We've been asked to quote a ducted quadcopter camera drone, sold as a set with a handheld controller that shows the live picture. The customer is a toy importer that supplies the big retail chains. It wants 60,000 sets a year and reopens the price every spring, so aim for 30 dollars a set ex works and expect to be pushed lower. The users are teenagers and beginners, in living rooms and gardens.

The aircraft has to fit in 190 x 160 x 60 mm and weigh no more than 120 g ready to fly. I want four minutes in the air on a charge. Its rotors must be walled in all round so that it can brush a wall, and it should survive a fall from a table. The camera has to swing from level to straight down within two seconds, on command from the controller. Anyone should be able to swap the flight battery without tools, and it must never reach its contacts upside down. The controller can be 160 x 135 mm and 65 mm deep over everything, with a screen of at least 4 inches. It also has to hold a phone up to 78 mm wide and 8.5 mm thick. Aircraft and controller together should weigh 300 g. Control and video must reach 50 m in the open. Both units run at 3.7 V and charge over USB-C, and recordings go on a microSD card in the controller.

We have the usual toy maker's set-up: assembly lines, pad printing, ultrasonic welding, a moulding hall and a toolroom. Outside we can call on board assemblers, stampers, spring winders, die casters, film converters, and motor and battery makers.

## Design

**What 120 g asks of four small rotors**

At the full 120 g each rotor must hold up 30 g in hover, and a toy that is to climb and stop a fall needs a reserve on top. So mass comes first. My budget is 110 g: covers with their grilles 24, frame 18, motors 23, propellers 1.5, battery 24, boards 7, camera and its drive 7, wires and the rest about 6. That makes 27.5 g a rotor. For knocks I take 100 times gravity, which puts 24 N on the battery's latch and 7 N on the camera's pivots.

The price decides the motor. A brushless motor needs six transistors, so four need 24. A brushed one needs a single transistor, so four do. I take coreless brushed motors, 8.5 x 20 mm, with the propeller straight on the shaft. Gears and larger propellers would draw less current, but two 80 mm rings in line use all 160 mm of the length, and a pair beside a 30 mm body uses all 190 mm of the width. Rings of 70 mm leave about 20 mm each way and need no gears.

**The body between the rings**

The rotors stand 100 mm apart across and 70 mm apart fore and aft. Front and rear rings therefore touch, and 30 mm stays free between left and right. The lower rings are drawn in toward their feet, so a 31 mm belly fits there and takes a battery 27.6 mm wide. The video board lies ahead of the battery between side vents, the flight board above both, and the camera in the nose.

Each duct has a 57 mm throat under a bell mouth of 7.8 mm radius. The 48 mm propeller turns with 4.5 mm to spare, or 3.5 at the roots of the grille's arms, so a ring dented by less does not touch it. The price is that the duct adds little lift.

Fingers could reach into an open duct. So each has a grille on top, moulded with the upper shell and 1.5 mm clear of the propeller, and three rings between its spokes below. No slit is wider than 5.1 mm. The arms' roots run down into the bell mouth, so the tool needs no slide there. All this weighs about 6 g. In hover the air passes the lower bars at some 8 m/s, or 38 Pa, and the upper ones at 6 m/s, or 22 Pa. With 430 mm² of bar below, spokes included, 455 above and a drag factor of 1.1 that takes 1.1 x (0.43 x 38 + 0.455 x 22) = 29 mN, or 3.0 g a rotor: 10 % of its lift, by estimate.

**Frame and covers**

Belly, lower rings, spokes and motor pods are one polypropylene moulding with 0.8 mm walls. It can bend in a crash, and its catches hold the motor caps without screws. Six spokes carry each pod and the rings round it. One is 3.6 mm wide instead of 1.0 and hides the motor's leads in a channel underneath. The upper shell is ABS, 1.0 mm thick, and closes the rings into hollow sections.

**Current from one cell**

At its 3.3 A limit a motor turns 34,500 rpm and gives 1.8 mN m. That is 0.0018 x 3,613 rad/s = 6.5 W, for an estimated 38 g of lift, of which the bars leave 34. It needs 2.16 V of back-voltage plus 3.3 x 0.35 = 1.16 V, so 3.3 V. Four motors and the boards draw 13.8 A. The battery's blade contacts are rated for 15 A and each motor plug for 3.5 A.

In hover a rotor carries 27.5 g and the bars' 3.0, for which its motor takes 2.9 V x 2.7 A = 7.8 W. Four take 31 W, which with the boards is about 9.4 A from the cell. Using 80 % of 800 mAh gives 0.64 / 9.4 x 60 = 4.1 minutes.

**A battery that goes in one way up**

The cell sits in its own case with a charge board and a USB-C socket, so it charges outside the aircraft. Two ribs on the lid pass notches in the frame's mouth. Upside down, they meet the end of the floor 48 mm short of the seat. The latch is an 18 mm wide strip of the lid, 1.7 mm thick, with its barb 15.2 mm from the root. Bending it 1.0 mm strains it 1.5 x 1.7 x 1.0 / 15.2² = 1.1 %, and pressing it 1.5 mm to its stop about 1.5 %. Whether ABS takes that at every swap must be settled with its maker, or the strip made longer.

**Tilting the camera**

The camera turns on two 3 mm trunnions. Their bores are split between upper shell and nose cover, so the camera is simply laid in. A servo with feedback would know its angle, but it costs more than a small gearmotor run for a set time from an end stop.

The gearmotor slips at 0.012 N m. Through 24 and 42 teeth that is about 0.018 N m at the camera after losses. A 7 g camera with its weight 10 mm off the axis needs 0.0007 N m. The motor's 50 rpm becomes 28.6 rpm, or 171 degrees a second unloaded; I count on 90. The slip clutch also spares the teeth when someone turns the camera by hand.

**Sticks above the screen**

The 4.5 inch display is 106 mm wide and each stick needs a 32 mm ring. Side by side they take 170 mm, over the 160 mm limit. Even a 4 inch display, about 94 mm wide in proportion, would make it 158 mm and leave too little for two 1.6 mm side walls. So the screen lies low and the sticks sit above it, 87 mm apart, on bought modules with centring springs.

The phone clip slides out of the top on a channel-shaped tongue. It opens to 82 mm between its rubber pads and takes 11.6 mm of thickness. A long tension spring of about 0.06 N/mm keeps the grip near 7 N on a large phone. The jaw is polycarbonate, since it takes the phone's leverage. The shoulder keys lie behind the phone, so both can be used together.

**Tools for 60,000 sets**

At this volume every rigid plastic piece is injection moulded, with 1 degree of draft or more on most walls and 0.6 on most ribs and bores. Only a few tools need slides: the frame for its vents and battery mouth, the motor cap for its windows, the rear shell for the card slot, and the jaw for the phone's slot. Pads, foams, tape and the icon panel are die cut. The boards are FR4. Motors, cells, display, camera, sticks, switches and connectors are stock items that the buyer can tender each year.

**Leads and antennas**

Each motor's plug passes a slot in the pod and a window in the wing floor, so a motor can be changed without soldering. Nibs pinch its leads under the spoke. The camera's flat cable lies folded in the chin and gives out 10 mm as the camera tilts. Control and video have separate antennas. The control wire is 31 mm long, a quarter wave at 2.4 GHz.

**Building and repairing**

Feet, motors and caps go into the frame first, then the video board, battery contacts and flight board, and the propellers are pressed on. Camera, tilt drive and the camera bay's grille are laid in the upper shell, which is screwed on from below with eight screws. Two more, reached through the chin, hold the nose cover. The battery slides in last. The grilles come off only with the shell, so a new propeller means undoing all ten screws. In the controller, display and key board go into the front shell; the clip's jaw, cell and screen board go into the rear. Six screws close it.

**Against the brief**

- Aircraft size, 190 x 160 x 60 mm: met, 170 x 141 x 54 mm over rings, lens and feet, and 143 long at mid-tilt.
- Aircraft mass, 120 g: not shown. The estimate of 110 g with the grilles leaves under a tenth; the drawn pieces' weights have to be added up, then the aircraft weighed.
- Four minutes: not shown. 4.1 worked out for hover with the grilles, which leaves little for climbing. The draw of a whole flight is still to be worked out, and to be tested; if it falls short, mass must come off.
- Rotors walled in: met from the side, as the rings span 25 to 33 mm above the ground and the propellers 26 to 30.5. Above and below, slits of at most 5.1 mm keep a small finger off the blades; how far the bars give under a pressing finger is to be calculated against the 1.5 mm gap, and tested. Nose first, the lens meets a wall 0.8 mm ahead of the rings, or about 3 mm while it tilts. It needs a bumper or a seat farther back, which isn't drawn yet.
- Fall from a table: to be tested.
- Camera swing, 2 s: met by calculation, 90 degrees in about 1 s.
- Battery swap and key: met. The latch works by hand, though how many swaps it lasts is still open; turned over, the pack is 13.2 + 1.2 = 14.4 mm high over its ribs, and the mouth 13.45.
- Controller size, 160 x 135 x 65 mm: met, 145 x 120 mm and 59 deep over grips and leaning sticks, clip shut.
- Screen, 4 inches: met, 4.5 inches.
- Phone, 78 x 8.5 mm: met, 82 x 11.6 mm.
- Set at 300 g: missed. The controller's boards are 1.2 mm thick, as 1.6 would add 9 g. Even so it comes to about 226 g, 45 of it display, and the set to about 336 g. The controller must lose another 36 g: thinner shells and a 4 inch display have to be worked out, at some cost in stiffness, and whether they are enough. The model has neither yet.
- 50 m range: to be tested.
- 3.7 V, USB-C and microSD: met, by a 3.7 V cell and a USB-C socket in each unit and the controller's card socket.
- 30 dollars: not costed; parts, tools and labour must be priced before we quote. Brushed motors, snap-on caps, timed tilt and stock parts serve it.

The weakest point is lift. Four rotors would give about 152 g on a fresh cell and 132 g on a low one; the bars leave 137 and 119 g, 1.25 to 1.08 times the weight, so late in a flight it hardly climbs. At the full 120 g a low cell would lift only 0.99 times the weight, and the aircraft would sink. That is too little and stays open: before release, a stronger motor must be found, with plugs and battery contacts to suit its current. A larger propeller alone would not do, as it brings this motor to its 3.3 A limit at a lower speed. The camera's angle drifts until it next touches a stop. Brushes wear, and at full power each motor sheds 3.3² x 0.35 = 3.8 W of heat inside a plastic pod, which needs a temperature sum and testing. The pack charges at 0.4 A, so a refill takes about two hours.

design.py (build123d, millimetres) builds the pieces and their assembly, and ends with product, the parts list, where each made piece names the folder of its shop programs. Its other words: bodies: what moves as one, the first standing still; joins: how the copies of a body hold; joints: a tree, each at 0 in the pose drawn; stops: copies that meet at the end of a range; couples: gears, screws, belts and cables; followers: pushed along until they touch; springs: their two ends; cables: drawn only; order: each copy with the way it comes from, and how far; show: about six seconds of the product at work; beside: lies by the product; limbs: a latch, tab or flap that bends as part of its piece; yearly: how many are made in a year; spec: the ratings, loads, sizes and flows of such a product; drives: what moves each axis; tools: tool points with their payload; balances: it walks, flies, swims or balances. Part 1 of 3:

FILE: design.py
"""Ducted camera quadcopter and its screen controller."""
from functools import cache
from math import acos, atan2, copysign, cos, degrees, hypot, pi, radians, sin, sqrt, tan

from build123d import *


SIDES = (1, -1)
DRAFT = 1  # degrees; ribs, posts and bores take RIB_DRAFT
RIB_DRAFT = 0.6
SEAM = 0.1  # gap between covers
PRESS = 0.04  # interference on a diameter

# ---- Aircraft: nose toward -y, its left toward +x
WALL, FRAME_WALL, CASE_WALL = 1, 0.8, 1.2  # ABS covers; the polypropylene frame; camera and grille
ROTOR_X, ROTOR_Y = 50, 35
RING_R, THROAT_R, BELL_R, BELL_SLOPE = 35, 28.5, 7.8, 18
RING_TOP, SPLIT_Z, TRAY_Z = 33, 31, 25  # rim's top, rim's lower edge, underside of the rings
TRAY_TOP, BAND_TOP = TRAY_Z + FRAME_WALL, 30.2
NOTCH_R, RIM_R = 4, 0.6
WING_X, WING_FRONT, WING_REAR = 13, -55.9, 56.5  # where the wing's edges run into the body
WING_RISE = ((44, RING_TOP), (28, 34.5), (WING_X, 39.7))  # the blend up to the body's side
# the hollow between the body's side and the wing: y, its corner (half width, z), the side's lean, the wing's fall, its reach along both
BLEND_ROWS = [(-13, 18.5, 34.2, 19, 19, 0.5), (-7, 17.9, 36.2, 19, 23, 3), (0, 17.2, 37.8, 19, 23, 4), (7, 17.3, 36.5, 21, 23, 4), (15, 17.5, 34.2, 22, 19, 3.5),
              (25, 17.6, 32.8, 23, 25, 2.5), (35, 17, 32.4, 27, 35, 2), (45, 16, 32.9, 28, 15, 0.5)]
BAND_INSET = (4.4, 2)  # the lower ring inside the rim: at its foot, at its top
# y, half width at SPLIT_Z, knee (half width, z), shoulder (half width, z), crown
BODY_ROWS = [
    (-69.3, 13.1, 12.9, 38.5, 12.6, 42.0, 0.6),
    (-68.0, 13.8, 13.5, 41.0, 12.8, 46.2, 0.8),
    (-65.0, 15.0, 14.6, 44.0, 13.0, 49.8, 1.0),
    (-60.0, 16.3, 15.8, 46.0, 13.3, 51.7, 1.3),
    (-52.0, 17.7, 16.9, 46.8, 13.6, 52.1, 1.5),
    (-42.0, 18.7, 17.4, 46.3, 13.8, 52.0, 1.6),
    (-33.0, 19.2, 17.3, 44.5, 13.9, 51.7, 1.7),
    (-24.0, 19.4, 16.6, 42.5, 13.9, 51.3, 1.8),
    (-13.5, 19.5, 16.7, 41.0, 13.9, 50.7, 1.8),
    (0.0, 19.3, 16.5, 40.2, 13.6, 49.3, 1.7),
    (25.0, 18.3, 15.6, 38.0, 12.7, 45.1, 1.5),
    (44.0, 17.2, 14.6, 36.5, 11.9, 41.9, 1.2),
    (62.0, 16.0, 13.6, 34.4, 11.1, 37.8, 0.9),
]
SHOULDER_R = 0.7
TAIL_Y, TAIL_TOP_Y = 60.5, 58.5
COVER_Y, CHEEK_Y = -13.5, -56  # the nose cover's seam; the back of the lower cheeks
COVER_LINE = [(CHEEK_Y, 33.5), (-49, 33.4), (-42, 32.6), (-35, 32.3), (-27, 32.8), (-20, 33.9), (COVER_Y, 35.4)]
CHIN_LINE = [(-70, 32), (-67, 28.5), (CHEEK_Y, 25)]
BAY_X, BAY_Y = 11.5, -45.7  # the camera bay's half width and back
BRIDGE_Y, BRIDGE_TOP = -27.5, SPLIT_Z + WALL
POWER_Y, POWER_Z, POWER_D, POWER_SLOPE = 1.5, 50.8, 6.8, 8
PANEL_Y, PANEL_Z, PANEL_SLOPE, PANEL_W, PANEL_L, PANEL_T, PANEL_R = 21, 47.9, 11, 13.6, 17, 0.3, 0.6
BELLY_Z, BELLY_X, BELLY_DRAFT, BELLY_R = 6.5, 15.3, 1.5, 2
BELLY_LINE = [(CHEEK_Y, 25), (-25, BELLY_Z), (54.5, BELLY_Z), (TAIL_Y - 0.5, 15)]
FLOOR_Z = BELLY_Z + FRAME_WALL
VENT_Y, VENT_Z = (-12, 12), (9.5, 15.5)  # the window in each side of the belly
SPOKE_ANGLES, SPOKE_W, CHANNEL_W = tuple(range(0, 360, 60)), 1, 1.9
# the bars that keep fingers out of a duct: the upper grille's height, a ring's width, the rings above and below, the inner edge of the arms' roots
GUARD_Z, GUARD_W, GUARD_RINGS, GUARD_ROOT = (32, 35), 0.8, ((7.6, 13.4, 19.2, 25), (11.3, 17.2, 23.1)), 27.5
LEAD_D, PLUG_WAY, NIB, NIB_RADII = 0.9, (5, 3.4), 0.2, (10, 16, 22)  # motor leads, the openings that pass their plug, the nibs that pinch them
SPOKE_POD_Z, SPOKE_RING_Z = (14, 17.8), (TRAY_Z, 27.2)  # lower and upper edge
POD_Z, POD_TOP, POD_D, COLLAR_D = 1.8, 19.5, 10.5, 11.6
POD_WINDOWS, CAP_ANGLE = (60, 120, 240, 300), 30  # six lugs stand round a pod: the cap's two legs and four ribs
MOTOR_D, MOTOR_L, MOTOR_SHAFT, MOTOR_SHAFT_L, MOTOR_Z = 8.5, 20, 1, 5, 24.2  # coreless 8520
PROP_D, PROP_PITCH, HUB_D, HUB_Z, HUB_H, BLADE_Z = 48, 34, 4.2, 26, 4.5, 2
# radius, half chord, thickness
BLADE_PLAN = [(1.2, 1.3, 1.4), (5, 2.0, 1.3), (10, 3.4, 1.1), (15, 4.1, 1), (20, 3.5, 0.9), (22, 2.6, 0.8), (23, 1.9, 0.8), (23.7, 1.1, 0.8), (PROP_D / 2, 0.5, 0.7)]
AEROFOIL = [(0.05, 0.65), (0.25, 1), (0.55, 1), (0.8, 0.87), (1, 0.35)]  # share of the chord from the nose, share of the thickness
# name: side, end, blade angle, hand (1 turns anticlockwise from above)
ROTORS = {"front left": (1, -1, 61, -1), "rear left": (1, 1, 50, 1), "rear right": (-1, 1, 85, -1), "front right": (-1, -1, 125, 1)}
SCREW_D, SCREW_PILOT, SCREW_CLEAR, BOSS_D = 1.4, 1.1, 1.6, 3.1
RING_SCREW_R, RING_SCREW_ANGLES, RING_SCREW_Z = 32.5, {-1: -56, 1: -42}, 26.4
BODY_SCREWS = [(s * 18.4, y) for s in SIDES for y in (-49, 49.5)]
COVER_SCREWS, DRIVER_HOLE = [(s * 9.5, -31) for s in SIDES], 3.4  # reached through the chin
TILT_Y, TILT_Z, TILT_RANGE, TRUNNION_D = -58, 37.5, 90, 3
STOP_D, STOP_R, STOP_ANGLE = 2.4, 8.6, -30  # the tilt's stop pin, and its place with the camera level
EAR_L, EAR_H = 5.9, 1.5  # the wall that backs each trunnion ends this far behind and above the axis
CAMERA_X, CAMERA_FRONT, CAMERA_TOP, CAMERA_R, CAMERA_CHAMFER = 11.2, -7.5, 11.5, 10.5, 3.4
FACE_R, FACE_FALL = 10.8, 25  # outside this circle the camera's front falls back, so that its edges are bowed
BEZEL_D, BEZEL_L, LENS_D, SPIGOT_D = 21, 4.6, 16.2, 13
SENSOR_W, SENSOR_Y, BARREL_D = 8.5, (-6.25, -2.4), 7  # camera module
MODULE, SECTOR_TEETH, PINION_TEETH, GEAR_X, GEAR_W = 0.5, 42, 24, 9.3, 1.9
PINION_Y = TILT_Y + MODULE * (SECTOR_TEETH + PINION_TEETH) / 2
GEARBOX_W, GEARBOX_L, TILT_MOTOR_L, TILT_MOTOR_X, TILT_SHAFT_D, TILT_FLAT = 6, 11, 21, 8.7, 2, 0.5
CLAMP_SCREW = (3, -35.4)
PCB_T = 0.8  # the aircraft's boards and all that lies on them
FLIGHT_Z, FLIGHT_X, FLIGHT_Y, FLIGHT_EAR = 29.4, 13.5, (-20, 28), (21.4, 12)  # it ends short of the camera's socket
FLIGHT_SCREWS = [(s * 18.8, e * 9) for s in SIDES for e in SIDES]
MOTOR_SOCKET, TILT_SOCKET, LINK_SOCKET, BARO_AT, BATTERY_PADS = (10, 3.6), (-9, -16.7), (9, -17.2), (-9.5, 24), (2.4, 9.5)
VIDEO_Z, VIDEO_Y, VIDEO_HALF = 12.2, -14, (13.5, 14)
VIDEO_SCREWS = [(s * 11, -2.6) for s in SIDES]
FLOW_Y, FLOW_HOLE, LAMP_HOLE, LAMP_AT, FLEX_SOCKET_Y, VIDEO_LINK = -12, 5, 3, (8.5, -12), -24.5, (-10.9, -12)
VIDEO_MODULE, MODULE_PLUG, CONTROL_ANTENNA = (0.2, -10), (-4.5, 6.1, 2.4), (4, 26.5)  # the Wi-Fi module, its antenna plug, the radio's wire
WHIP_D, WHIP_RISE, WHIP_L, FLAT_ANTENNA, CHIN_ANTENNA = 0.6, 4, 27, (22, 6, 0.3), 16.5  # the last: how far up the chin's ramp it lies
BARO_SIZE, BARO_FOAM, DISPLAY_FOAM, FOAM_R = (2.5, 2, 0.95), (6.5, 4.5, 3), (6, 40, 5.5), 0.5
PACK_X, PACK_Y, PACK_Z, PACK_WALL = 13.8, 6.5, (FLOOR_Z + 0.1, 20.6), 1  # the battery and all in it
PACK_SPLIT, PACK_HEEL = sum(PACK_Z) / 2, 56
PACK_RIB_X, PACK_RIB = 11, 1.2  # two square ribs on the lid let it in one way up only
CELL_SIZE, CELL_Y = (25, 40, 8.5), 15.2  # 852540
CHARGE_Y, CHARGE_HALF, THERMISTOR_HOLE, CHARGE_LAMP = 10.9, (12.5, 5.5), (6.5, 3.9), 4  # the charge board's front face, its size, a lead's hole, the lamp
USB_SIZE = (8.94, 3.26, 6.8)  # a USB Type-C receptacle's shell
LATCH_ROOT, LATCH_W, LATCH_T, LATCH_BARB, LATCH_STROKE, LATCH_TAB = 43, 18, 1.7, 1, 1.5, 8.5
GRIP_RIBS = (0.7, 3.1, 5.5)  # from the ends of the two tabs
LINTEL_Y = TAIL_Y - 2  # the tail wall is doubled where the latch catches
GUIDE_Y = (17, 40)
CONTACT_W, CONTACT_H, CONTACT_L, BLADE_PITCH, LUG_X, LUG_T = 10, 6, 4, 5, 7.3, 1.2
CONTACT_SCREWS = [(s * LUG_X, PACK_Y - SEAM - CONTACT_L / 2) for s in SIDES]

# ---- Controller: x across its face, y up the face, z toward the user from the screen
PAD_AT, PAD_YAW, PAD_LEAN = (-88, 88.7), 46, 15
PAD_WALL, PAD_X, PAD_CORNER = 1.6, 72.5, 20.5
PAD_TOP = [(PAD_X, 107.5), (46, 113.5), (29, 113.5), (25, 110)]
PAD_SPLIT, PAD_FACE, PAD_BACK, GRIP_BACK = -9, 2.5, -29, -37
FACE_LEVELS = [(PAD_SPLIT, 0, 0, 0), (-3.5, 0.15, 0.15, 0.15), (0, 5.5, 3, 0.3), (PAD_FACE, 16.5, 9, 1.1)]  # z; insets at side, bottom, top
BACK_LEVELS = [(PAD_SPLIT, 0, 0, 0), (-24, 0.4, 0.4, 0.4), (PAD_BACK, 3.5, 2.5, 2.5)]
STEP_Y, STEP_X, STEP_R = (66.8, 70), 67.5, 10  # the step round the screen's field
GRIP_AT, GRIP_SIZE = (51, 42), (34, 76)
SCREEN_Y, WINDOW, VIEW, DISPLAY, WINDOW_T, TAPE_T, DISPLAY_Z = 35.7, (110, 61), (100, 55), (106, 64, 3.2), 1, 0.2, -2.4
WINDOW_R, VIEW_R = 3, 0.5
STICK_X, STICK_Y, STICK_Z, STICK_RANGE, DOME_R, TIP_D, TIP_TOP = 43.5, 88, -4.5, 25, 13, 10.4, 21.5
GRILLE_Y, GRILLE_PITCH, GRILLE_D = 96.3, (2.9, 1.8), (1.4, 1)  # the last hole of each row is smaller
ROUND_Y, ROUND_X, ROUND_D, MAIN_D = 83, 17, 9.4, 11.4
SIDE_KEYS = [(s * 66, y) for s in SIDES for y in (81.5, 91.2)]
SCREEN_KEYS = [(s * 61.5, y) for s in SIDES for y in (27.5, 40.2, 53)]
SIDE_KEY, SCREEN_KEY, KEY_PLAY = 7.2, (7.6, 5.8, 4.4), 0.3
SWITCH_H, SWITCH_BODY, PLUNGER_D, KEY_TRAVEL, KEY_SOCKET = 9.5, 3.5, 3.5, 0.25, 2.5  # 6 x 6 tactile switch
SHOULDER_X, SHOULDER_Z = (35, 68), (-23, -13)  # the keys lie behind a clipped phone
SHOULDER_TOP = [(68, 110.8), (58, 114.6), (48, 117.3), (35, 117.3)]
SHOULDER_PIVOT, PEG_D, ARM_Z = (30.5, 107.5), 3, (-21, -15)  # inboard of the cap, on an arm
SHOULDER_SWITCH, SIDE_PLUNGER = (46, 101.3), (3.85, 4)  # between the switch's pins; its plunger's reach and height
TOE_X, TOE_Y, TOE_PLAY = 69.6, (104.4, 106), 0.2
JAW_X, JAW_Y, JAW_Z, JAW_STROKE = 24.5, (110.1, 120), (-23.5, 1.8), 84  # it takes phones to 82 wide
JAW_CORNER, JAW_NICK = (3, 1.6), (8, 1, 5)  # the bevel at each end of the bar; the nick in its top: half width, depth, length
LIP_X, LIP_Y, LIP_R, LIP_BEVEL = 15, (108.4, 116.9), 3, 2.2
PHONE_Z, SEAT_Y, JAW_FACE_Y, LIP_Z = (-12.6, -1), 113.2, 113.4, (-14.2, -2.7)  # the phone's slot, its two faces; the lip's back and its foot's
CLIP_PAD, CLIP_PAD_X = (7, 10, 1), (8, 19.7)  # on the lip, under the jaw
TONGUE_X, TONGUE_Y, TONGUE_T, TONGUE_WALL, TONGUE_LUG = 9, 6.5, 7, 1.8, 12.5
GUIDE_AT, SPRING_Y, SPRING_Z, SPRING_PEG = (12, 97), (10, 90), -21, 3
PAD_PCB_T, KEY_PCB_Z, SCREEN_PCB_Z = 1.2, -10.5, -12.6  # the boards' front faces
KEY_PCB = [(46.5, 11), (62, 11), (68, 19), (68, 60), (70.2, 62), (70.2, 103.8)]
KEY_PCB_BAR, SCREEN_PCB = 69.5, (36, 3.4, 66)
CASE_SCREWS = [(s * x, y) for s in SIDES for x, y in ((59, 15.5), (62, 66), (65.5, 100))]
KEY_SCREWS = [(s * 24.5, y) for s in SIDES for y in (73.5, 99.5)]
SCREEN_SCREWS = [(s * 31, y) for s in SIDES for y in (10, 61.5)]
PAD_SCREW_D, PAD_PILOT, PAD_CLEAR, PAD_BOSS_D = 2.2, 1.75, 2.4, 4.6
USB_X, CARD_X, DISPLAY_SOCKET, CELL_SOCKET, SCREEN_LINK, KEY_LINK = -17, 15, (0, 27), (27, 18), (-29, 20), (-55, 34)
USB_PORT = (13, -14.5, -7.4)  # width, back and front of the opening: it passes a Type-C plug's 12.35 x 6.5 overmould
CARD_SOCKET, CARD_OFFSET, CARD_Z = (13.85, 15.95, 1.68), 0.42, SCREEN_PCB_Z + 1  # Hirose DM3AT; its middle beside the card's; the card's plane
CARD_SLOT, CARD_MOUTH = (11.6, 1.3), (15, 3.2)  # for a microSD card, 11 x 15 x 1
SCREEN_MODULE, KEY_ANTENNA, PAD_ANTENNA = (0, 47), (-18, 101.5), (-45, 92)
PAD_CELL, PAD_CELL_AT = (51.5, 34, 6), (41, 40)  # 603450
PLUNGER_TOP = KEY_PCB_Z + SWITCH_H


# ---------------------------------------------------------------- plain features

def post(d, z0, z1, draft=RIB_DRAFT):
    """A round post of diameter d at z0 that narrows toward z1."""
    with BuildPart() as part:
        with BuildSketch(Plane.XY.offset(z0)):
            Circle(d / 2)
        if draft:
            with BuildSketch(Plane.XY.offset(z1)):
                Circle(d / 2 - abs(z1 - z0) * tan(radians(draft)))
            loft(ruled=True)
        else:
            extrude(amount=z1 - z0)
    return part.part


def block(x0, x1, y0, y1, z0, z1, draft=0, r=0):
    """A block of that plan at z0 that narrows toward z1; r rounds its upright corners."""
    with BuildPart() as part:
        for z, less in ((z0, 0), (z1, abs(z1 - z0) * tan(radians(draft))))[: 2 if draft else 1]:
            with BuildSketch(Plane.XY.offset(z)):
                with Locations(((x0 + x1) / 2, (y0 + y1) / 2)):
                    w, h = abs(x1 - x0) - 2 * less, abs(y1 - y0) - 2 * less
                    RectangleRounded(w, h, r) if r else Rectangle(w, h)
        loft(ruled=True) if draft else extrude(amount=z1 - z0)
    return part.part


def across(points, x0, x1):
    """An outline of (y, z) points, drawn out from x0 to x1."""
    with BuildPart() as part:
        with BuildSketch(Plane.YZ.offset(x0)):
            Polygon(*points, align=None)
        extrude(amount=x1 - x0, dir=(1, 0, 0))
    return part.part


def upright(points, y0, y1):
    """An outline of (x, z) points, drawn out from y0 to y1."""
    with BuildPart() as part:
        with BuildSketch(Plane.XZ.offset(-y0)):
            Polygon(*points, align=None)
        extrude(amount=y1 - y0, dir=(0, 1, 0))
    return part.part


def turned(points):
    """An outline of (r, z) points, revolved about z."""
    with BuildPart() as part:
        with BuildSketch(Plane.XZ):
            Polygon(*points, align=None)
        revolve(axis=Axis.Z)
    return part.part


def polar(r, angle, about=(0, 0)):
    return about[0] + r * cos(radians(angle)), about[1] + r * sin(radians(angle))


def symmetric(half):
    """An outline from its right half, listed upward."""
    return [*half, *[(-x, y) for x, y in half[::-1]]]


def at(places, *shapes):
    return [Pos(*place) * shape for place in places for shape in shapes]


def both_sides(shape):
    return [shape, shape.mirror(Plane.YZ)]


def inset_outline(points, by):
    """The corners of an anticlockwise outline, moved inward."""
    out = []
    for a, b, c in zip(points[-1:] + points[:-1], points, points[1:] + points[:1]):
        m, n = (Vector(p[1] - q[1], q[0] - p[0]).normalized() for p, q in ((a, b), (b, c)))
        step = (m + n) * (by / (1 + m.dot(n)))
        out.append((b[0] + step.X, b[1] + step.Y))
    return out


def gear_outline(teeth, backlash=0.05):
    """Involute teeth of 20 degrees about the origin, the first on +x."""
    pitch = MODULE * teeth / 2
    base, root, tip = pitch * cos(radians(20)), pitch - 1.25 * MODULE, pitch + MODULE
    involute = lambda r: tan(acos(min(base / r, 1))) - acos(min(base / r, 1))
    half = lambda r: degrees((pi * MODULE / 2 - backlash) / (2 * pitch) + involute(pitch) - involute(r))
    radii = [root + (tip - root) * k / 4 for k in range(5)]
    with BuildSketch() as wheel:
        with BuildLine():
            for k in range(teeth):
                mid, after = 360 * k / teeth, 360 * (k + 1) / teeth
                Spline(*[polar(r, mid - half(r)) for r in radii])
                ThreePointArc(polar(tip, mid - half(tip)), polar(tip, mid), polar(tip, mid + half(tip)))
                Spline(*[polar(r, mid + half(r)) for r in radii[::-1]])
                ThreePointArc(polar(root, mid + half(root)), polar(root, (mid + after) / 2), polar(root, after - half(root)))
        make_face()
    return wheel.sketch


# ---------------------------------------------------------------- the aircraft's skin

def even(rows, count):
    """Rows at even steps, on curves that pass through the given ones and never overshoot them."""
    steps = [hypot(b[0] - a[0], 2 * max(abs(v - u) for u, v in zip(a[1:], b[1:]))) for a, b in zip(rows, rows[1:])]
    rates = [[(v - u) / h for u, v in zip(a, b)] for a, b, h in zip(rows, rows[1:], steps)]
    slopes = [rates[0], *([2 * p * q / (p + q) if p * q > 0 else 0 for p, q in zip(a, b)] for a, b in zip(rates, rates[1:])), rates[-1]]
    out = []
    for i in range(count):
        s, k = i * sum(steps) / (count - 1), 0
        while k < len(steps) - 1 and s > steps[k]:
            s, k = s - steps[k], k + 1
        t, h = s / steps[k], steps[k]
        out.append([(1 + 2 * t) * (1 - t) ** 2 * a + t * (1 - t) ** 2 * h * p + t * t * (3 - 2 * t) * b + t * t * (t - 1) * h * q
                    for a, b, p, q in zip(rows[k], rows[k + 1], slopes[k], slopes[k + 1])])
    return out


def body_section(y, root, knee_x, knee_z, top_x, top_z, crown, inset):
    """Across the body at y: a leaning side with a knee, a small round at the shoulder, a crowned back."""
    foot = TRAY_Z - 1 - inset
    corners = [(0, foot), (root + (root - knee_x) / (knee_z - SPLIT_Z) * (SPLIT_Z - foot), foot), (knee_x, knee_z), (top_x, top_z), (0, top_z + 2 * crown)]
    _, low, knee, top, _ = inset_outline(corners, inset * 1.03)
    low, knee, top, peak = (Vector(p[0], y, p[1]) for p in ((low[0], foot), knee, top, (0, top_z + crown - inset * 1.03)))
    a, b = top + (knee - top).normalized() * SHOULDER_R, top + Vector(-top_x, 0, 2 * crown).normalized() * SHOULDER_R
    other = lambda p: Vector(-p.X, p.Y, p.Z)
    return Wire([Edge.make_line(low, knee), Edge.make_line(knee, a), Edge.make_bezier(a, top, b),
                 Edge.make_bezier(b, peak * 2 - Vector(0, y, b.Z), other(b)), Edge.make_bezier(other(b), other(top), other(a)),
                 Edge.make_line(other(a), other(knee)), Edge.make_line(other(knee), other(low)), Edge.make_line(other(low), low)])


@cache
def body(inset=0):
    """The fuselage above the rings; with an inset, the room inside it."""
    rows = even(BODY_ROWS[2:] if inset else BODY_ROWS, 30)
    with BuildPart() as skin:
        add(Solid.make_loft([body_section(*row, inset) for row in rows]))
        tail = [(TAIL_Y - inset, 20), (TAIL_Y - inset, SPLIT_Z), (TAIL_TOP_Y - inset, 39), (TAIL_TOP_Y - 2 - inset, 47), (70, 47), (70, 20)]
        add(across(tail, -30, 30), mode=Mode.SUBTRACT)
        if not inset:
            add(across([*CHIN_LINE, (CHEEK_Y, SPLIT_Z), (70, SPLIT_Z), (70, 15), (CHIN_LINE[0][0], 15)], -30, 30), mode=Mode.SUBTRACT)
    return skin.part


@cache
def wing_plan(inset=0):
    """The left pair of rings seen from above, with the notch between them and the fairings to the body."""
    r, front, rear = RING_R - inset, (ROTOR_X, -ROTOR_Y), (ROTOR_X, ROTOR_Y)
    notch = (ROTOR_X + sqrt((RING_R + NOTCH_R) ** 2 - ROTOR_Y ** 2), 0)
    meet = degrees(atan2(ROTOR_Y, notch[0] - ROTOR_X))
    tail = degrees(atan2(WING_REAR - ROTOR_Y, WING_X - ROTOR_X) - acos(RING_R / hypot(WING_REAR - ROTOR_Y, WING_X - ROTOR_X)))
    hollow = 6  # radius of the hollow between the front ring and the cheek
    nose = 180 + degrees(acos(sqrt(1 - ((-ROTOR_Y - WING_FRONT + hollow) / (RING_R + hollow)) ** 2)))
    centre, leave, root = polar(RING_R + hollow, nose, front), polar(r, tail, rear), WING_X - 2 * inset / RING_R
    end = (root, leave[1] + (leave[0] - root) / tan(radians(tail)))
    with BuildSketch() as plan:
        with BuildLine():
            ThreePointArc(polar(r, nose, front), polar(r, -45, front), polar(r, meet, front))
            ThreePointArc(polar(r, meet, front), polar(NOTCH_R + inset, 180, notch), polar(r, -meet, rear))
            ThreePointArc(polar(r, -meet, rear), polar(r, 45, rear), leave)
            Polyline(leave, end, (root, WING_FRONT + inset), polar(hollow + inset, 90, centre))
            ThreePointArc(polar(hollow + inset, 90, centre), polar(hollow + inset, 65, centre), polar(r, nose, front))
        make_face()
    return plan.sketch


@cache
def bell(inset=0):
    """The air in one duct: a throat, a bell mouth and the flare that runs on into the wing."""
    centre, r, top = polar(BELL_R, -3, (THROAT_R, TRAY_TOP)), BELL_R - inset, 90 + BELL_SLOPE
    lip = polar(r, top, centre)
    flare = polar(3, BELL_SLOPE, lip)
    with BuildPart() as air:
        with BuildSketch(Plane.XZ):
            with BuildLine():
                ThreePointArc(polar(r, 177, centre), polar(r, 140, centre), lip)
                Line(lip, flare)
                TangentArc(flare, (52, 42.5 - inset), tangent=polar(1, BELL_SLOPE))
                Polyline((52, 42.5 - inset), (0, 42.5 - inset), (0, 20), (polar(r, 177, centre)[0] - 0.3, 20), polar(r, 177, centre))
            make_face()
        revolve(axis=Axis.Z)
    return air.part


@cache
def wing(inset=0):
    """The left rings and the wing between them; with an inset, the room under them."""
    foot = TRAY_Z - 1 if inset else SPLIT_Z
    with BuildPart() as part:
        extrude(Pos(0, 0, foot) * wing_plan(inset), RING_TOP - inset - foot, dir=(0, 0, 1))
        if not inset:
            fillet([e for e in part.edges().group_by(Axis.Z)[-1] if e.center().X > WING_X + 0.1], RIM_R)
            with Locations((ROTOR_X, ROTOR_Y), (ROTOR_X, -ROTOR_Y)):
                add(post(2 * RING_R - 4, TRAY_TOP, SPLIT_Z + 0.5, 0))
        with BuildSketch(Plane.XZ):
            with BuildLine():
                rise = [(x, z - inset) for x, z in WING_RISE]
                ThreePointArc(*rise)
                Polyline(rise[-1], (WING_X, SPLIT_Z + 0.5), (rise[0][0], SPLIT_Z + 0.5), rise[0])
            make_face()
        extrude(amount=ROTOR_Y - 3, both=True)
        with Locations((ROTOR_X, ROTOR_Y), (ROTOR_X, -ROTOR_Y)):
            add(bell(inset), mode=Mode.SUBTRACT)
    return part.part


def wing_blend():
    sections = []
    for y, x, z, lean, fall, reach in even(BLEND_ROWS, 16):
        up, corner, out, heel = (Vector(a, y, b) for a, b in (polar(reach, 90 + lean, (x, z)), (x, z), polar(reach, -fall, (x, z)), (x - 0.5, z - 0.6)))
        sections.append(Wire([Edge.make_bezier(up, corner, out), Edge.make_line(out, heel), Edge.make_line(heel, up)]))
    return Solid.make_loft(sections)


@cache
def cover_zone(gap=0, half_width=21):
    """What the nose cover takes of the body."""
    line = [(y, z + gap) for y, z in COVER_LINE[:-1]] + [(COVER_Y - gap, COVER_LINE[-1][1] + gap)]
    with BuildPart() as zone:
        with BuildSketch(Plane.YZ):
            with BuildLine():
                Spline(*line)
                Polyline(line[-1], (COVER_Y - gap, 60), (-75, 60), (-75, TILT_Z + gap), (CHEEK_Y - 2.5, TILT_Z + gap), line[0])
            make_face()
        extrude(amount=half_width, both=True)
    return zone.part


def camera_bay(z0, z1, grow=0):
    """The slot between the cheeks; it widens from z0 toward z1, or narrows if grown."""
    return block(-BAY_X - grow, BAY_X + grow, -80, BAY_Y + grow, z0, z1, RIB_DRAFT if grow else -RIB_DRAFT)


def rotor_place(name):
    side, end = ROTORS[name][:2]
    return side * ROTOR_X, end * ROTOR_Y


RING_SCREWS = [(s * polar(RING_SCREW_R, a, (ROTOR_X, 0))[0], polar(RING_SCREW_R, a, (0, e * ROTOR_Y))[1]) for s in SIDES for e, a in RING_SCREW_ANGLES.items()]
LEAD_SPOKE = {-1: 120, 1: 240}  # the wide spoke of the front and of the rear duct, on the left
LAMPS = [(s * LAMP_AT[0], LAMP_AT[1]) for s in SIDES]
PANEL_PLACE = Pos(0, PANEL_Y, PANEL_Z) * Rot(-PANEL_SLOPE, 0, 0)
TILT_AXIS = Pos(0, TILT_Y, TILT_Z) * Rot(0, 90, 0)
CHIN_SLOPE = degrees(atan2(BELLY_LINE[0][1] - BELLY_Z, BELLY_LINE[1][0] - CHEEK_Y))
CHIN_PLACE = Pos(0, *BELLY_LINE[1]) * Rot(-CHIN_SLOPE, 0, 0) * Pos(0, -CHIN_ANTENNA, FRAME_WALL)


def spoke_width(end, angle):
    return CHANNEL_W + 2 * FRAME_WALL + 0.1 if angle == LEAD_SPOKE[end] else SPOKE_W


def spoke_notches():
    """In the throats' lower edges, where the spokes pass."""
    return [n for end in SIDES for a in SPOKE_ANGLES for w in [spoke_width(end, a) / 2 + SEAM]
            for n in both_sides(Pos(ROTOR_X, end * ROTOR_Y) * Rot(0, 0, a) * block(THROAT_R - 1, THROAT_R + 2, -w, w, TRAY_Z, SPOKE_RING_Z[1] + SEAM))]


def bridge_room():
    return block(-16, 16, CHEEK_Y + 0.5, BRIDGE_Y + 1, BRIDGE_TOP, 36, -DRAFT)


def cheek_pockets():
    return both_sides(block(BAY_X + 1.3, 14.3, -63.5, CHEEK_Y + 0.6, TILT_Z + 1, 29.5, DRAFT))


def power_hole():
    return Pos(0, POWER_Y) * post(POWER_D + 2 * KEY_PLAY, 45, 55, 0)


def stop_notch(way):
    """In the left trunnion's wall, below (-1) or above (1) the axis: the sector's pin meets its end."""
    y, z = polar(STOP_R, STOP_ANGLE + TILT_RANGE * (way > 0))
    return block(BAY_X - 0.5, BAY_X + 1.6, TILT_Y + y - STOP_D / 2 - 0.35, TILT_Y + STOP_R + STOP_D / 2 + 0.3, TILT_Z - way, TILT_Z + z + way * STOP_D / 2, RIB_DRAFT)


def trunnion_ear():
    """Behind the bore, so that a blow on the lens goes into the shell alone."""
    r = TRUNNION_D / 2 + 0.1
    outline = [(r, -1), (EAR_L - 0.05, -1), (EAR_L - 0.05, EAR_H), (r + 0.4, EAR_H), (r, EAR_H - 0.6)]
    return across([(TILT_Y + y, TILT_Z + z) for y, z in outline], BAY_X - 0.5, BAY_X + 1.2)


def guard_ring(r, z0, z1):
    """About a duct's axis, with its upper edge bevelled toward the wind."""
    w, less = GUARD_W / 2, (z1 - z0) * tan(radians(RIB_DRAFT))
    return turned([(r - w, z0), (r + w, z0), (r + w - less, z1 - 0.4), (r + 0.15, z1), (r - 0.15, z1), (r - w + less, z1 - 0.4)])


def rotor_grille():
    """Over a duct, about its axis: rings on six arms, whose roots run down into the bell mouth so that the tool opens straight."""
    (low, high), foot = GUARD_Z, TRAY_TOP + 0.2
    with BuildPart() as grille:
        add([Rot(0, 0, a) * block(-RING_R, RING_R, -0.5, 0.5, TRAY_TOP, high + 0.5, RIB_DRAFT) for a in (30, 90, 150)])
        add(turned([(0, low), (GUARD_ROOT - 0.1, low), (GUARD_ROOT + 0.1, foot), (33.8, foot), (33.8, 32.4), (30.5, high), (0, high)]), mode=Mode.INTERSECT)
        add(bell(WALL / 2), mode=Mode.INTERSECT)
        add([guard_ring(r, low, low + 1.5) for r in GUARD_RINGS[0]])
    return grille.part


def make_upper_shell():
    """Back, wings, bell mouths and their grilles, the lower cheeks, and a bridge across the nose for the tilt drive."""
    seat, back, motor_end = TILT_Z - GEARBOX_W / 2, PINION_Y + GEARBOX_W / 2, TILT_MOTOR_X - TILT_MOTOR_L
    root, clamp = SPLIT_Z + 0.5, TILT_Z + GEARBOX_W / 2
    with BuildPart() as shell:
        add([body(), *both_sides(wing())])
        add(both_sides(wing_blend()))
        add(both_sides(wing(WALL)), mode=Mode.SUBTRACT)
        add(body(WALL) & block(-25, 25, BRIDGE_Y, 70, 15, 60), mode=Mode.SUBTRACT)
        # bridge and trunnion walls
        with BuildSketch(Plane.XY.offset(SPLIT_Z)):
            Polygon(*symmetric([(16.6, CHEEK_Y - 0.5), (18.5, -38), (18.5, BRIDGE_Y)]), align=None)
        extrude(amount=WALL + 0.1)
        add([cover_zone(), bridge_room()], mode=Mode.SUBTRACT)
        add(both_sides(block(BAY_X - 1, BAY_X + 1.3, TILT_Y - 3, BAY_Y - SEAM, root, TILT_Z, RIB_DRAFT)))
        add(both_sides(trunnion_ear()))
        add([camera_bay(SPLIT_Z, 45), camera_bay(SPLIT_Z, 20), TILT_AXIS * post(TRUNNION_D + 0.2, -14, 14, 0), stop_notch(-1), *cheek_pockets()], mode=Mode.SUBTRACT)
        # the tilt motor's pocket and the screw bosses
        add([*[block(x - 0.55, x + 0.55, BAY_Y + CASE_WALL + SEAM, back + 1, root, seat, RIB_DRAFT) for x in (-8, -1, TILT_MOTOR_X - 1.5)],
             block(motor_end - 1.2, motor_end - 0.05, PINION_Y - 2.5, PINION_Y + 2.5, root, TILT_Z - 1.5, RIB_DRAFT),
             *at([CLAMP_SCREW], post(BOSS_D + 0.3, root, clamp)), *at(COVER_SCREWS, post(BOSS_D + 2.2, root, BRIDGE_TOP + 1.2)),
             *at(BODY_SCREWS, post(BOSS_D + 0.1, RING_TOP - 0.6, TRAY_TOP)), *[b for p in RING_SCREWS if p[0] > 0 for b in both_sides(Pos(*p) * post(BOSS_D + 0.05, RING_TOP, RING_SCREW_Z) & wing(WALL / 2))],
             PANEL_PLACE * block(-PANEL_W / 2 - 2, PANEL_W / 2 + 2, -PANEL_L / 2 - 2, PANEL_L / 2 + 2, -1.35, 0, 35, 1.5)])
        cup = turned([(0, 30), (SCREW_CLEAR / 2, 30), (SCREW_CLEAR / 2, BRIDGE_TOP), (BOSS_D / 2 + 0.1, BRIDGE_TOP), (BOSS_D / 2 + 0.1, BRIDGE_TOP + 0.8), (BOSS_D / 2 + 0.5, BRIDGE_TOP + 2), (0, BRIDGE_TOP + 2)])
        add([block(GEAR_X - 0.5, BAY_X + 0.1, BAY_Y - 1, PINION_Y + 5.5, SPLIT_Z - 1, BRIDGE_TOP + 1), *at([CLAMP_SCREW], post(SCREW_PILOT, clamp, TILT_Z - 2)),
             *at(COVER_SCREWS, cup), *at(BODY_SCREWS, post(SCREW_PILOT, TRAY_TOP, SPLIT_Z)), *at(RING_SCREWS, post(SCREW_PILOT, RING_SCREW_Z, SPLIT_Z - 0.3)), *spoke_notches(), power_hole(),
             PANEL_PLACE * block(-PANEL_W / 2 - SEAM, PANEL_W / 2 + SEAM, -PANEL_L / 2 - SEAM, PANEL_L / 2 + SEAM, -PANEL_T, 1, -15, PANEL_R)], mode=Mode.SUBTRACT)
        add(at(map(rotor_place, ROTORS), rotor_grille()))
    return shell.part


@cache
def cover_room(inset=WALL):
    """Inside the nose cover: the hood and a narrow pocket in each cheek."""
    with BuildPart() as room:
        add(body(inset))
        add(block(0.1 - BAY_X - inset, BAY_X + inset - 0.1, -80, BAY_Y - 0.34, 20, 60, -RIB_DRAFT), mode=Mode.SUBTRACT)
        lift = WALL - inset
        add(across([(-70, 20), (-63.5 - lift, 20), (-63 - lift, 44), (-58, 48.6 + lift), (BAY_Y - 0.5, 49.2 + lift), (BAY_Y - 0.4, 60), (-70, 60)], -25, 25), mode=Mode.SUBTRACT)
    return room.part


def trunnion_rooms():
    """What the nose cover leaves free for the trunnions, the walls under and behind them and the stop pin."""
    return [block(-14.4, 14.4, -60, BAY_Y + 1, 25, TILT_Z + SEAM), TILT_AXIS * post(TRUNNION_D + 0.2, -13.5, 13.5, 0),
            block(-13.5, 13.5, TILT_Y, TILT_Y + EAR_L + SEAM, TILT_Z - 1, TILT_Z + EAR_H + SEAM), stop_notch(1)]


def make_nose_cover():
    """The hood and the upper cheeks. It closes the trunnion bores and keeps the grille."""
    with BuildPart() as cover:
        add(body())
        add(cover_zone(SEAM), mode=Mode.INTERSECT)
        add(cover_room(), mode=Mode.SUBTRACT)
        add(camera_bay(TILT_Z - 1, 60), mode=Mode.SUBTRACT)
        add(trunnion_rooms(), mode=Mode.SUBTRACT)
        add([block(-8, 8, BAY_Y + CASE_WALL + SEAM, BAY_Y + 2 * CASE_WALL + 0.2, 52.6, 50, RIB_DRAFT),
             *both_sides(block(BAY_X + 0.7, BAY_X + 2, BAY_Y - 1, BAY_Y + 1.5, 51.3, 48.5, RIB_DRAFT))])  # round the grille
        with Locations(*COVER_SCREWS):
            add(post(BOSS_D + 0.4, 52, BRIDGE_TOP))
            add(post(SCREW_PILOT, BRIDGE_TOP, BRIDGE_TOP + 6), mode=Mode.SUBTRACT)
    return cover.part


@cache
def belly(inset=0):
    """The tub under the body: a ramp at the chin, a chamfer at the tail; with an inset, the room in it."""
    top = SPLIT_Z - SEAM + 3 * inset
    half = lambda z: BELLY_X - inset + (z - BELLY_Z) * tan(radians(BELLY_DRAFT))
    chin, knee, heel, tail = BELLY_LINE
    keel = inset_outline([(-70, 50), (-70, chin[1] + (chin[0] + 70) * (chin[1] - knee[1]) / (knee[0] - chin[0])), knee, (70, BELLY_Z), (70, 50)], inset)
    ends = inset_outline([(CHEEK_Y + SEAM, 0), (heel[0] - 4, 0), heel, tail, (TAIL_Y - 0.1, top + inset), (CHEEK_Y + SEAM, top + inset)], inset)
    with BuildPart() as tub:
        with BuildSketch(Plane.XZ):
            Polygon((-half(0), 0), (half(0), 0), (half(60), 60), (-half(60), 60), align=None)
        extrude(amount=75, both=True)
        add(across(keel, -20, 20), mode=Mode.INTERSECT)
        fillet([e for e in tub.edges() if abs(e.center().X) > 10 and e.center().Z < 25], BELLY_R - inset)
        add(across(ends, -20, 20), mode=Mode.INTERSECT)
    return tub.part


@cache
def tray(inset=0):
    """The left lower rings and the wing's floor, without the ducts; with an inset, the room in them."""
    (low, high), top = BAND_INSET, BAND_TOP
    lean = (low - high) / (top - TRAY_Z)
    level = lambda z: Pos(0, 0, z) * wing_plan(low - lean * (z - TRAY_Z) + inset * hypot(1, lean))
    with BuildPart() as part:
        loft([level(TRAY_Z + inset), level(top + inset)], ruled=True)
    return part.part


def spoke_edge(r, which):
    """Height of a spoke's lower (0) or upper (1) edge at a radius."""
    return SPOKE_POD_Z[which] + (SPOKE_RING_Z[which] - SPOKE_POD_Z[which]) * min(max((r - COLLAR_D / 2) / (THROAT_R - COLLAR_D / 2), 0), 1)


def spoke(width):
    """Along +x, from the pod to behind the throat."""
    radii = (MOTOR_D / 2 + 0.5, COLLAR_D / 2, THROAT_R, THROAT_R + 1.8)
    with BuildPart() as arm:
        for r in radii:
            low, high = spoke_edge(r, 0), spoke_edge(r, 1)
            with BuildSketch(Plane.YZ.offset(r)):
                w = width / 2
                Polygon((-w, low), (w, low), (w - 0.05, high - 0.3), (w - 0.35, high), (0.35 - w, high), (0.05 - w, high - 0.3), align=None)
        loft(ruled=True)
    return arm.part


@cache
def lead_channel():
    """Along +x: a slot up the pod's side and a window in the wing's floor, which both pass the motor's plug, and between them
    the channel under the wide spoke, whose nibs pinch the leads. The slot also bares the can to the rotor's wash.."""
    (length, width), side, inner = PLUG_WAY, CHANNEL_W / 2, MOTOR_D / 2 - 0.6
    roof = lambda r: spoke_edge(r, 1) - 1
    path = [(inner + 0.2, 10), (THROAT_R + 3, 20), *[(r, roof(r)) for r in (THROAT_R + 3, THROAT_R, COLLAR_D / 2, inner + 0.2)]]
    nib = across([(side + 0.1, 0.5), (side - NIB - 0.03, 0.5), (side - NIB, -0.5 - LEAD_D), (side + 0.1, -0.9 - LEAD_D)], -0.6, 0.6)
    with BuildPart() as way:
        add(across(path, -side, side).rotate(Axis.Z, -90))
        add([Pos(r, 0, roof(r) + 0.2) * n for r in NIB_RADII for n in (nib, nib.mirror(Plane.XZ))], mode=Mode.SUBTRACT)
        add(block(inner, POD_D, -width / 2, width / 2, POD_Z - 1, SPOKE_POD_Z[0], RIB_DRAFT))
        add(block(THROAT_R + 2.2, THROAT_R + 2.2 + length, -width / 2, width / 2, TRAY_Z - 1, TRAY_TOP + 1))
    return way.part


def cap_angle(side, end):
    """The cap's legs keep clear of the wide spoke."""
    return -side * end * CAP_ANGLE


def pod_window():
    return block(2.6, POD_D, -1.3, 1.3, POD_Z - 1, MOTOR_Z - MOTOR_L + 0.6, DRAFT)


@cache
def pod(side, end):
    """A motor's socket: it grips the can at its ledge and with a bead at its mouth; windows for leads and air, catches for the cap."""
    collar, ledge, grip = SPOKE_POD_Z[0], MOTOR_Z - MOTOR_L, MOTOR_D / 2 - 0.04
    lead_angle, legs = (90 + side * (LEAD_SPOKE[end] - 90)) % 360, cap_angle(side, end)
    bore = grip + (POD_TOP - ledge) * tan(radians(RIB_DRAFT))
    bead = [(bore, POD_TOP - 2), (grip, POD_TOP - 1.4), (grip, POD_TOP - 0.6), (grip + 0.4, POD_TOP)]
    catch = across([(5, collar), (6.5, collar), (6.5, collar + 0.5), (5.6, collar + 2), (5, collar + 2)], -1, 1)
    with BuildPart() as part:
        add([turned([(0, POD_Z), (POD_D / 2 - 0.8, POD_Z), (POD_D / 2, POD_Z + 0.8), (POD_D / 2 + 0.15, collar), (COLLAR_D / 2, collar), (COLLAR_D / 2 - 0.07, POD_TOP), (0, POD_TOP)]),
             *[Rot(0, 0, legs + a) * block(5, 7, -0.8, 0.8, collar, POD_TOP - 0.3, DRAFT) for a in (60, 120, 240, 300)],
             *[Rot(0, 0, legs + a) * catch for a in (90, -90)],
             *[Rot(0, 0, a) * block(4.6, COLLAR_D / 2 + 0.1, -1.2, 1.2, collar, ledge + 0.6, RIB_DRAFT) for a in POD_WINDOWS if a != lead_angle]])
        add([turned([(0, POD_Z + FRAME_WALL), (3.3, POD_Z + FRAME_WALL), (3.4, ledge), (grip, ledge), *bead, (0, POD_TOP)]),
             *[Rot(0, 0, a) * pod_window() for a in POD_WINDOWS], Rot(0, 0, lead_angle) * lead_channel(), post(2.4, POD_Z - 1, ledge, 0)], mode=Mode.SUBTRACT)
    return part.part


def guide_pocket(y):
    """Under a ledge that holds the battery down; it is open through the floor."""
    return block(PACK_X - 1.7, PACK_X + 0.35, y - 3, y + 3, BELLY_Z - 1, PACK_Z[1] + 0.15, RIB_DRAFT)


def side_vent():
    with BuildPart() as vent:
        with BuildSketch(Plane.YZ.offset(BELLY_X - 1.5)):
            with Locations((sum(VENT_Y) / 2, sum(VENT_Z) / 2)):
                RectangleRounded(VENT_Y[1] - VENT_Y[0], VENT_Z[1] - VENT_Z[0], 1.5)
        extrude(amount=3)
    return vent.part


def pack_mouth(end=TAIL_Y + 2):
    """With a notch for each rib of the battery's lid: turned over, the ribs meet the floor's end."""
    start, half = BELLY_LINE[2][0] - 1, PACK_RIB / 2 + 0.25
    with BuildPart() as mouth:
        add(block(-PACK_X - 0.2, PACK_X + 0.2, start, end, FLOOR_Z, PACK_Z[1] + 0.15))
        add(both_sides(block(PACK_RIB_X - half, PACK_RIB_X + half, start, end, PACK_Z[1], PACK_Z[1] + PACK_RIB + 0.25)))
    return mouth.part


def flex_notch():
    """In the bay's back wall, for the camera's flat cable."""
    return block(-FLEX_W / 2, FLEX_W / 2, BAY_Y - 1, BAY_Y + 2, 27.5, SPLIT_Z + 1, -DRAFT)


def antenna_catch():
    """On the chin's ramp: the pocket that an end of the flat antenna is sprung into, and the window under its lip."""
    length, width, thick = FLAT_ANTENNA
    end, y, half = length / 2, CHIN_PLACE.position.Y, width / 2 * cos(radians(CHIN_SLOPE)) + 0.25
    layer = lambda low, high: CHIN_PLACE * block(0, BELLY_X, -2 * width, 2 * width, low, high)
    return (block(end - 0.7, end + 1.1, y - half - 1, y + half + 1, 0, SPLIT_Z) & layer(-FRAME_WALL / 2, thick + FRAME_WALL + 0.1),
            block(end - 1, end + 0.1, y - half, y + half, 0, SPLIT_Z) & layer(-3, thick + 0.05))


def floor_slots():
    """Air slots under the video board and the battery."""
    with BuildPart() as slots:
        with BuildSketch(Plane.XY.offset(BELLY_Z - 1)):
            with Locations((0, -20), (0, -4)):
                with GridLocations(3, 0, 5, 1):
                    SlotOverall(6, 1.5, rotation=90)
            with Locations((0, 29)):
                with GridLocations(5.2, 0, 4, 1):
                    SlotOverall(38, 3.2, rotation=90)
        extrude(amount=FRAME_WALL + 1.5)
    return slots.part.solids()


def make_lower_frame():
    """Belly, lower rings, spokes and pods in one piece."""
    w, face, seat = FRAME_WALL, PACK_Y - SEAM, PACK_SPLIT - CONTACT_H / 2
    left, (catch, catch_window) = [(Pos(ROTOR_X, end * ROTOR_Y), end) for end in SIDES], antenna_catch()
    with BuildPart() as frame:
        add([belly(), *both_sides(tray())])
        add([belly(w) - camera_bay(10, 40, w + 0.35), *both_sides(tray(w) - block(0, BAY_X + 2, -70, BAY_Y + 1, 20, 40))], mode=Mode.SUBTRACT)
        add([camera_bay(SPLIT_Z, 10), pack_mouth(), *both_sides(side_vent()), *at(map(rotor_place, ROTORS), post(2 * THROAT_R, TRAY_Z - 1, TRAY_TOP + 1, 0)),
             flex_notch(), block(GEAR_X - 0.5, BAY_X, BAY_Y - 1, BAY_Y + 2, BAND_TOP + 0.1, SPLIT_Z + 1)], mode=Mode.SUBTRACT)
        add([*[s for place, end in left for a in SPOKE_ANGLES for s in both_sides(place * Rot(0, 0, a) * spoke(spoke_width(end, a)))],
             *at(map(rotor_place, ROTORS), *[guard_ring(r, spoke_edge(r, 0) + 0.3, spoke_edge(r, 0) + 2.3) for r in GUARD_RINGS[1]]),
             *at(RING_SCREWS, post(BOSS_D + 0.8, TRAY_Z, RING_SCREW_Z, 0)),
             # posts of the boards, ledges over the battery, the latch's lintel, the contact block's cradle
             *at(FLIGHT_SCREWS, post(BOSS_D + 0.2, TRAY_Z + 0.3, FLIGHT_Z)), *at(VIDEO_SCREWS, post(BOSS_D + 0.2, BELLY_Z + 0.5, VIDEO_Z)),
             *both_sides(block(11.5, 12.6, -24.5, -21.5, BELLY_Z + 0.6, VIDEO_Z, RIB_DRAFT)), *both_sides(catch),
             *[g for y in GUIDE_Y for g in both_sides(block(PACK_X - 1.3, BELLY_X - 0.2, y - 2.6, y + 2.6, BELLY_Z, PACK_Z[1] + 1.15, RIB_DRAFT) & belly(w / 2))],
             (block(-BELLY_X - 0.2, BELLY_X + 0.2, LINTEL_Y - 0.1, TAIL_Y - 0.6, 12, SPLIT_Z - 1.5, RIB_DRAFT) & belly(w / 2)) - pack_mouth(),
             block(-CONTACT_W / 2 - 1, CONTACT_W / 2 + 1, face - CONTACT_L - 1, face, BELLY_Z + 0.5, PACK_SPLIT - LUG_T, RIB_DRAFT), *at(CONTACT_SCREWS, post(BOSS_D + 0.2, BELLY_Z + 0.5, PACK_SPLIT - LUG_T))])
        add([*[c for place, end in left for c in both_sides(place * Rot(0, 0, LEAD_SPOKE[end]) * lead_channel())],
             *at(RING_SCREWS, post(BOSS_D + 0.2, RING_SCREW_Z, SPLIT_Z + 1, -DRAFT)), *at(RING_SCREWS + BODY_SCREWS, post(SCREW_CLEAR, TRAY_Z - 1, RING_SCREW_Z + 1, 0)),
             *at(FLIGHT_SCREWS, post(SCREW_PILOT, FLIGHT_Z, TRAY_Z - 1)), *at(VIDEO_SCREWS, post(SCREW_PILOT, VIDEO_Z, FLOOR_Z)),
             *[g for y in GUIDE_Y for g in both_sides(guide_pocket(y))],
             block(-CONTACT_W / 2 - 0.1, CONTACT_W / 2 + 0.1, face - CONTACT_L - 0.1, face + 1, seat - 0.1, seat + 4, -DRAFT),
             block(0.1 - CONTACT_W / 2, CONTACT_W / 2 - 0.1, face - CONTACT_L, face - 1, FLOOR_Z, seat + 1, -RIB_DRAFT), *at(CONTACT_SCREWS, post(SCREW_PILOT, PACK_SPLIT - LUG_T, FLOOR_Z)),
             *at(COVER_SCREWS, post(DRIVER_HOLE, BELLY_Z, 14, 0)), *both_sides(catch_window),
             Pos(0, FLOW_Y) * post(FLOW_HOLE, BELLY_Z - 1, FLOOR_Z + 1, 0), *at(LAMPS, post(LAMP_HOLE, BELLY_Z - 1, FLOOR_Z + 1, 0)), *floor_slots()], mode=Mode.SUBTRACT)
        add([Pos(s * ROTOR_X, end * ROTOR_Y) * pod(s, end) for s in SIDES for end in SIDES])
    return frame.part


# ---------------------------------------------------------------- rotors

CAP_TOP, LEG_R, LEG_Z = MOTOR_Z + 1, COLLAR_D / 2 + 0.1, SPOKE_POD_Z[0] - 1.5


def cap_window():
    """In a leg of the cap, for the pod's catch."""
    return block(LEG_R - 0.2, LEG_R + 3, -1.15, 1.15, SPOKE_POD_Z[0] - 0.2, SPOKE_POD_Z[0] + 2.3)


def cap_bore():
    bore = MOTOR_D / 2 + 0.05
    return turned([(0, POD_TOP), (bore + 0.35, POD_TOP), (bore + 0.06, POD_TOP + 0.4), (bore, MOTOR_Z), (3, MOTOR_Z), (3, CAP_TOP), (0, CAP_TOP)])


def make_motor_cap():
    """Keeps the motor down; notches let the air out, two legs snap over the pod's catches."""
    with BuildPart() as cap:
        add(post(COLLAR_D - 0.1, POD_TOP, CAP_TOP, DRAFT))
        fillet(cap.edges().group_by(Axis.Z)[-1], 0.6)
        for angle in (0, 180):
            add(Rot(0, 0, angle) * block(LEG_R - 0.05, LEG_R + 1.25, -2.25, 2.25, POD_TOP, LEG_Z, RIB_DRAFT))
            add(Rot(0, 0, angle) * block(4.7, LEG_R + 1.25, -2.25, 2.25, POD_TOP, POD_TOP + 2.2, 3))
            add(Rot(0, 0, angle) * cap_window(), mode=Mode.SUBTRACT)
        add(cap_bore(), mode=Mode.SUBTRACT)
        for angle in range(45, 360, 90):
            add(Rot(0, 0, angle) * block(4, 7, -0.9, 0.9, CAP_TOP - 2.8, CAP_TOP + 1, -DRAFT), mode=Mode.SUBTRACT)
    return cap.part

def make_foot():
    """Soft; its barbed stem is pushed into the pod's floor."""
    top = POD_Z + FRAME_WALL
    with BuildPart() as foot:
        add(turned([(0, 0), (2.3, 0), (2.5, POD_Z), (1.2, POD_Z), (1.2, top), (1.45, top), (1.45, top + 0.2), (0.9, top + 0.9), (0, top + 0.9)]))
        fillet(foot.edges().group_by(Axis.Z)[0], 0.7)
    return foot.part


def blade_line(r, hand, y, lift=0):
    """A point of the blade's cambered middle surface; the leading edge is the higher."""
    slope = min(PROP_PITCH / (2 * pi * r), 0.62)
    return Vector(r, y, BLADE_Z + hand * slope * y + 0.35 - 0.014 * y * y + lift)


def blade_section(r, half_chord, thickness, hand):
    """An aerofoil with a round nose and a thinned trailing edge, drawn from that edge round the nose and back."""
    outline = [*((x, -t) for x, t in AEROFOIL[::-1]), (0, 0), *AEROFOIL]
    points = [blade_line(r, hand, hand * half_chord * (1 - 2 * x), t * thickness / 2) for x, t in outline]
    return Wire([Edge.make_spline(points, parameters=[copysign(sqrt(x), t) for x, t in outline]), Edge.make_line(points[-1], points[0])])


def propeller(hand):
    """Two blades of even pitch on a hub that is pressed on the 1 mm shaft."""
    with BuildPart() as blade:
        loft([Face(blade_section(*row, hand)) for row in even(BLADE_PLAN, 16)])
    with BuildPart() as prop:
        add(turned([(0, 0), (HUB_D / 2 - 0.05, 0), (HUB_D / 2, BLADE_Z + 0.3), (HUB_D / 2 - 0.05, HUB_H), (0, HUB_H)]))
        fillet(prop.edges().group_by(Axis.Z)[-1], 0.6)
        add([blade.part, blade.part.rotate(Axis.Z, 180)])
        bore = (MOTOR_SHAFT - PRESS) / 2
        add(turned([(0, 0), (bore + 0.3, 0), (bore, 0.3), (bore, MOTOR_Z + MOTOR_SHAFT_L - HUB_Z), (0, MOTOR_Z + MOTOR_SHAFT_L - HUB_Z)]), mode=Mode.SUBTRACT)
        add(post(1.4, HUB_H, HUB_H - 0.4, 30), mode=Mode.SUBTRACT)
    return prop.part


def make_propeller_ccw():
    return propeller(1)


def make_propeller_cw():
    return propeller(-1)


def make_motor_can():
    with BuildPart() as can:
        add(post(MOTOR_D, 0, -MOTOR_L, 0))
        fillet(can.edges().group_by(Axis.Z)[-1], 0.4)
        add(post(3, 0, 0.5, 0))
        add(post(MOTOR_D - 1, -MOTOR_L, 0.4 - MOTOR_L, 0), mode=Mode.SUBTRACT)
        with PolarLocations(MOTOR_D * 0.3, 3, 90):
            Hole(0.35, 0.6)
        add(post(MOTOR_SHAFT + 0.06, 1, 2 - MOTOR_L, 0), mode=Mode.SUBTRACT)
    return can.part


def make_motor_can_ccw():
    """The same outside; its brushes are set for the other way round."""
    return make_motor_can()


def make_motor_shaft():
    with BuildPart() as shaft:
        add(post(MOTOR_SHAFT, MOTOR_SHAFT_L, 3 - MOTOR_L, 0))
        chamfer(shaft.edges().group_by(Axis.Z)[-1], 0.1)
    return shaft.part


def make_motor_shaft_ccw():
    return make_motor_shaft()


# ---------------------------------------------------------------- camera; its pieces lie about the tilt axis

CAMERA_PEGS = [(s * 5.1, 3.6) for s in SIDES]
FLEX_Y, FLEX_W = 6.6, 13  # the slot below and behind; it passes the flat cable's 12.5 wide end
SECTOR_PEG, SECTOR_PEG_D = (5, 0), 2.4
ALONG_X, FORWARD = Rot(0, 90, 0), Rot(90, 0, 0)


@cache
def camera_body(inset=0):
    """An octagon from the front; from the side flat on top and round behind, so that it can tilt. Its left is set back for the sector."""
    r, front, top, side = CAMERA_R - inset, CAMERA_FRONT + inset, CAMERA_TOP - inset, CAMERA_X - inset
    lean, knee, face = 0.15, CAMERA_X - CAMERA_CHAMFER, FACE_R - inset * tan(radians(FACE_FALL / 2))
    half = [(knee - 1, -CAMERA_R - 1), (CAMERA_X - lean, CAMERA_CHAMFER - CAMERA_R), (CAMERA_X, 0), (CAMERA_X - lean, CAMERA_TOP - CAMERA_CHAMFER), (knee - 1, CAMERA_TOP + 1)]
    with BuildPart() as part:
        with BuildSketch(Plane.YZ):
            with BuildLine():
                Polyline(polar(r, 15), (8.3 - 0.75 * inset, top), (front + lean, top), (front, 0), (front + lean, -r), (0, -r))
                ThreePointArc((0, -r), polar(r, -40), polar(r, 15))
            make_face()
        extrude(amount=side + 1, both=True)
        with BuildSketch(Plane.XZ):
            Polygon(*inset_outline(symmetric(half), inset), align=None)
        extrude(amount=15, both=True, mode=Mode.INTERSECT)
        add([block(GEAR_X - inset, 20, -4.2 - inset, 20, 0, z, -RIB_DRAFT) for z in (-13, 13)], mode=Mode.SUBTRACT)
        add(FORWARD * turned([polar(-1, -FACE_FALL, (face, -front)), polar(7, -FACE_FALL, (face, -front)), (face + 7, 1 - front)]), mode=Mode.SUBTRACT)
    return part.part


def camera_axles(grow=0):
    """Both trunnions and the peg that keys the sector."""
    end = BAY_X + 1.5
    return [ALONG_X * post(TRUNNION_D + grow, GEAR_X - CASE_WALL, end, 0), ALONG_X * post(TRUNNION_D + grow, CASE_WALL - CAMERA_X, -end, 0),
            Pos(0, *SECTOR_PEG) * ALONG_X * post(SECTOR_PEG_D + grow, GEAR_X - CASE_WALL, GEAR_X + GEAR_W - 0.2, 0)]


def lens_opening():
    return FORWARD * post(SPIGOT_D, -CAMERA_FRONT - CASE_WALL - 0.1, 1 - CAMERA_FRONT, 0)
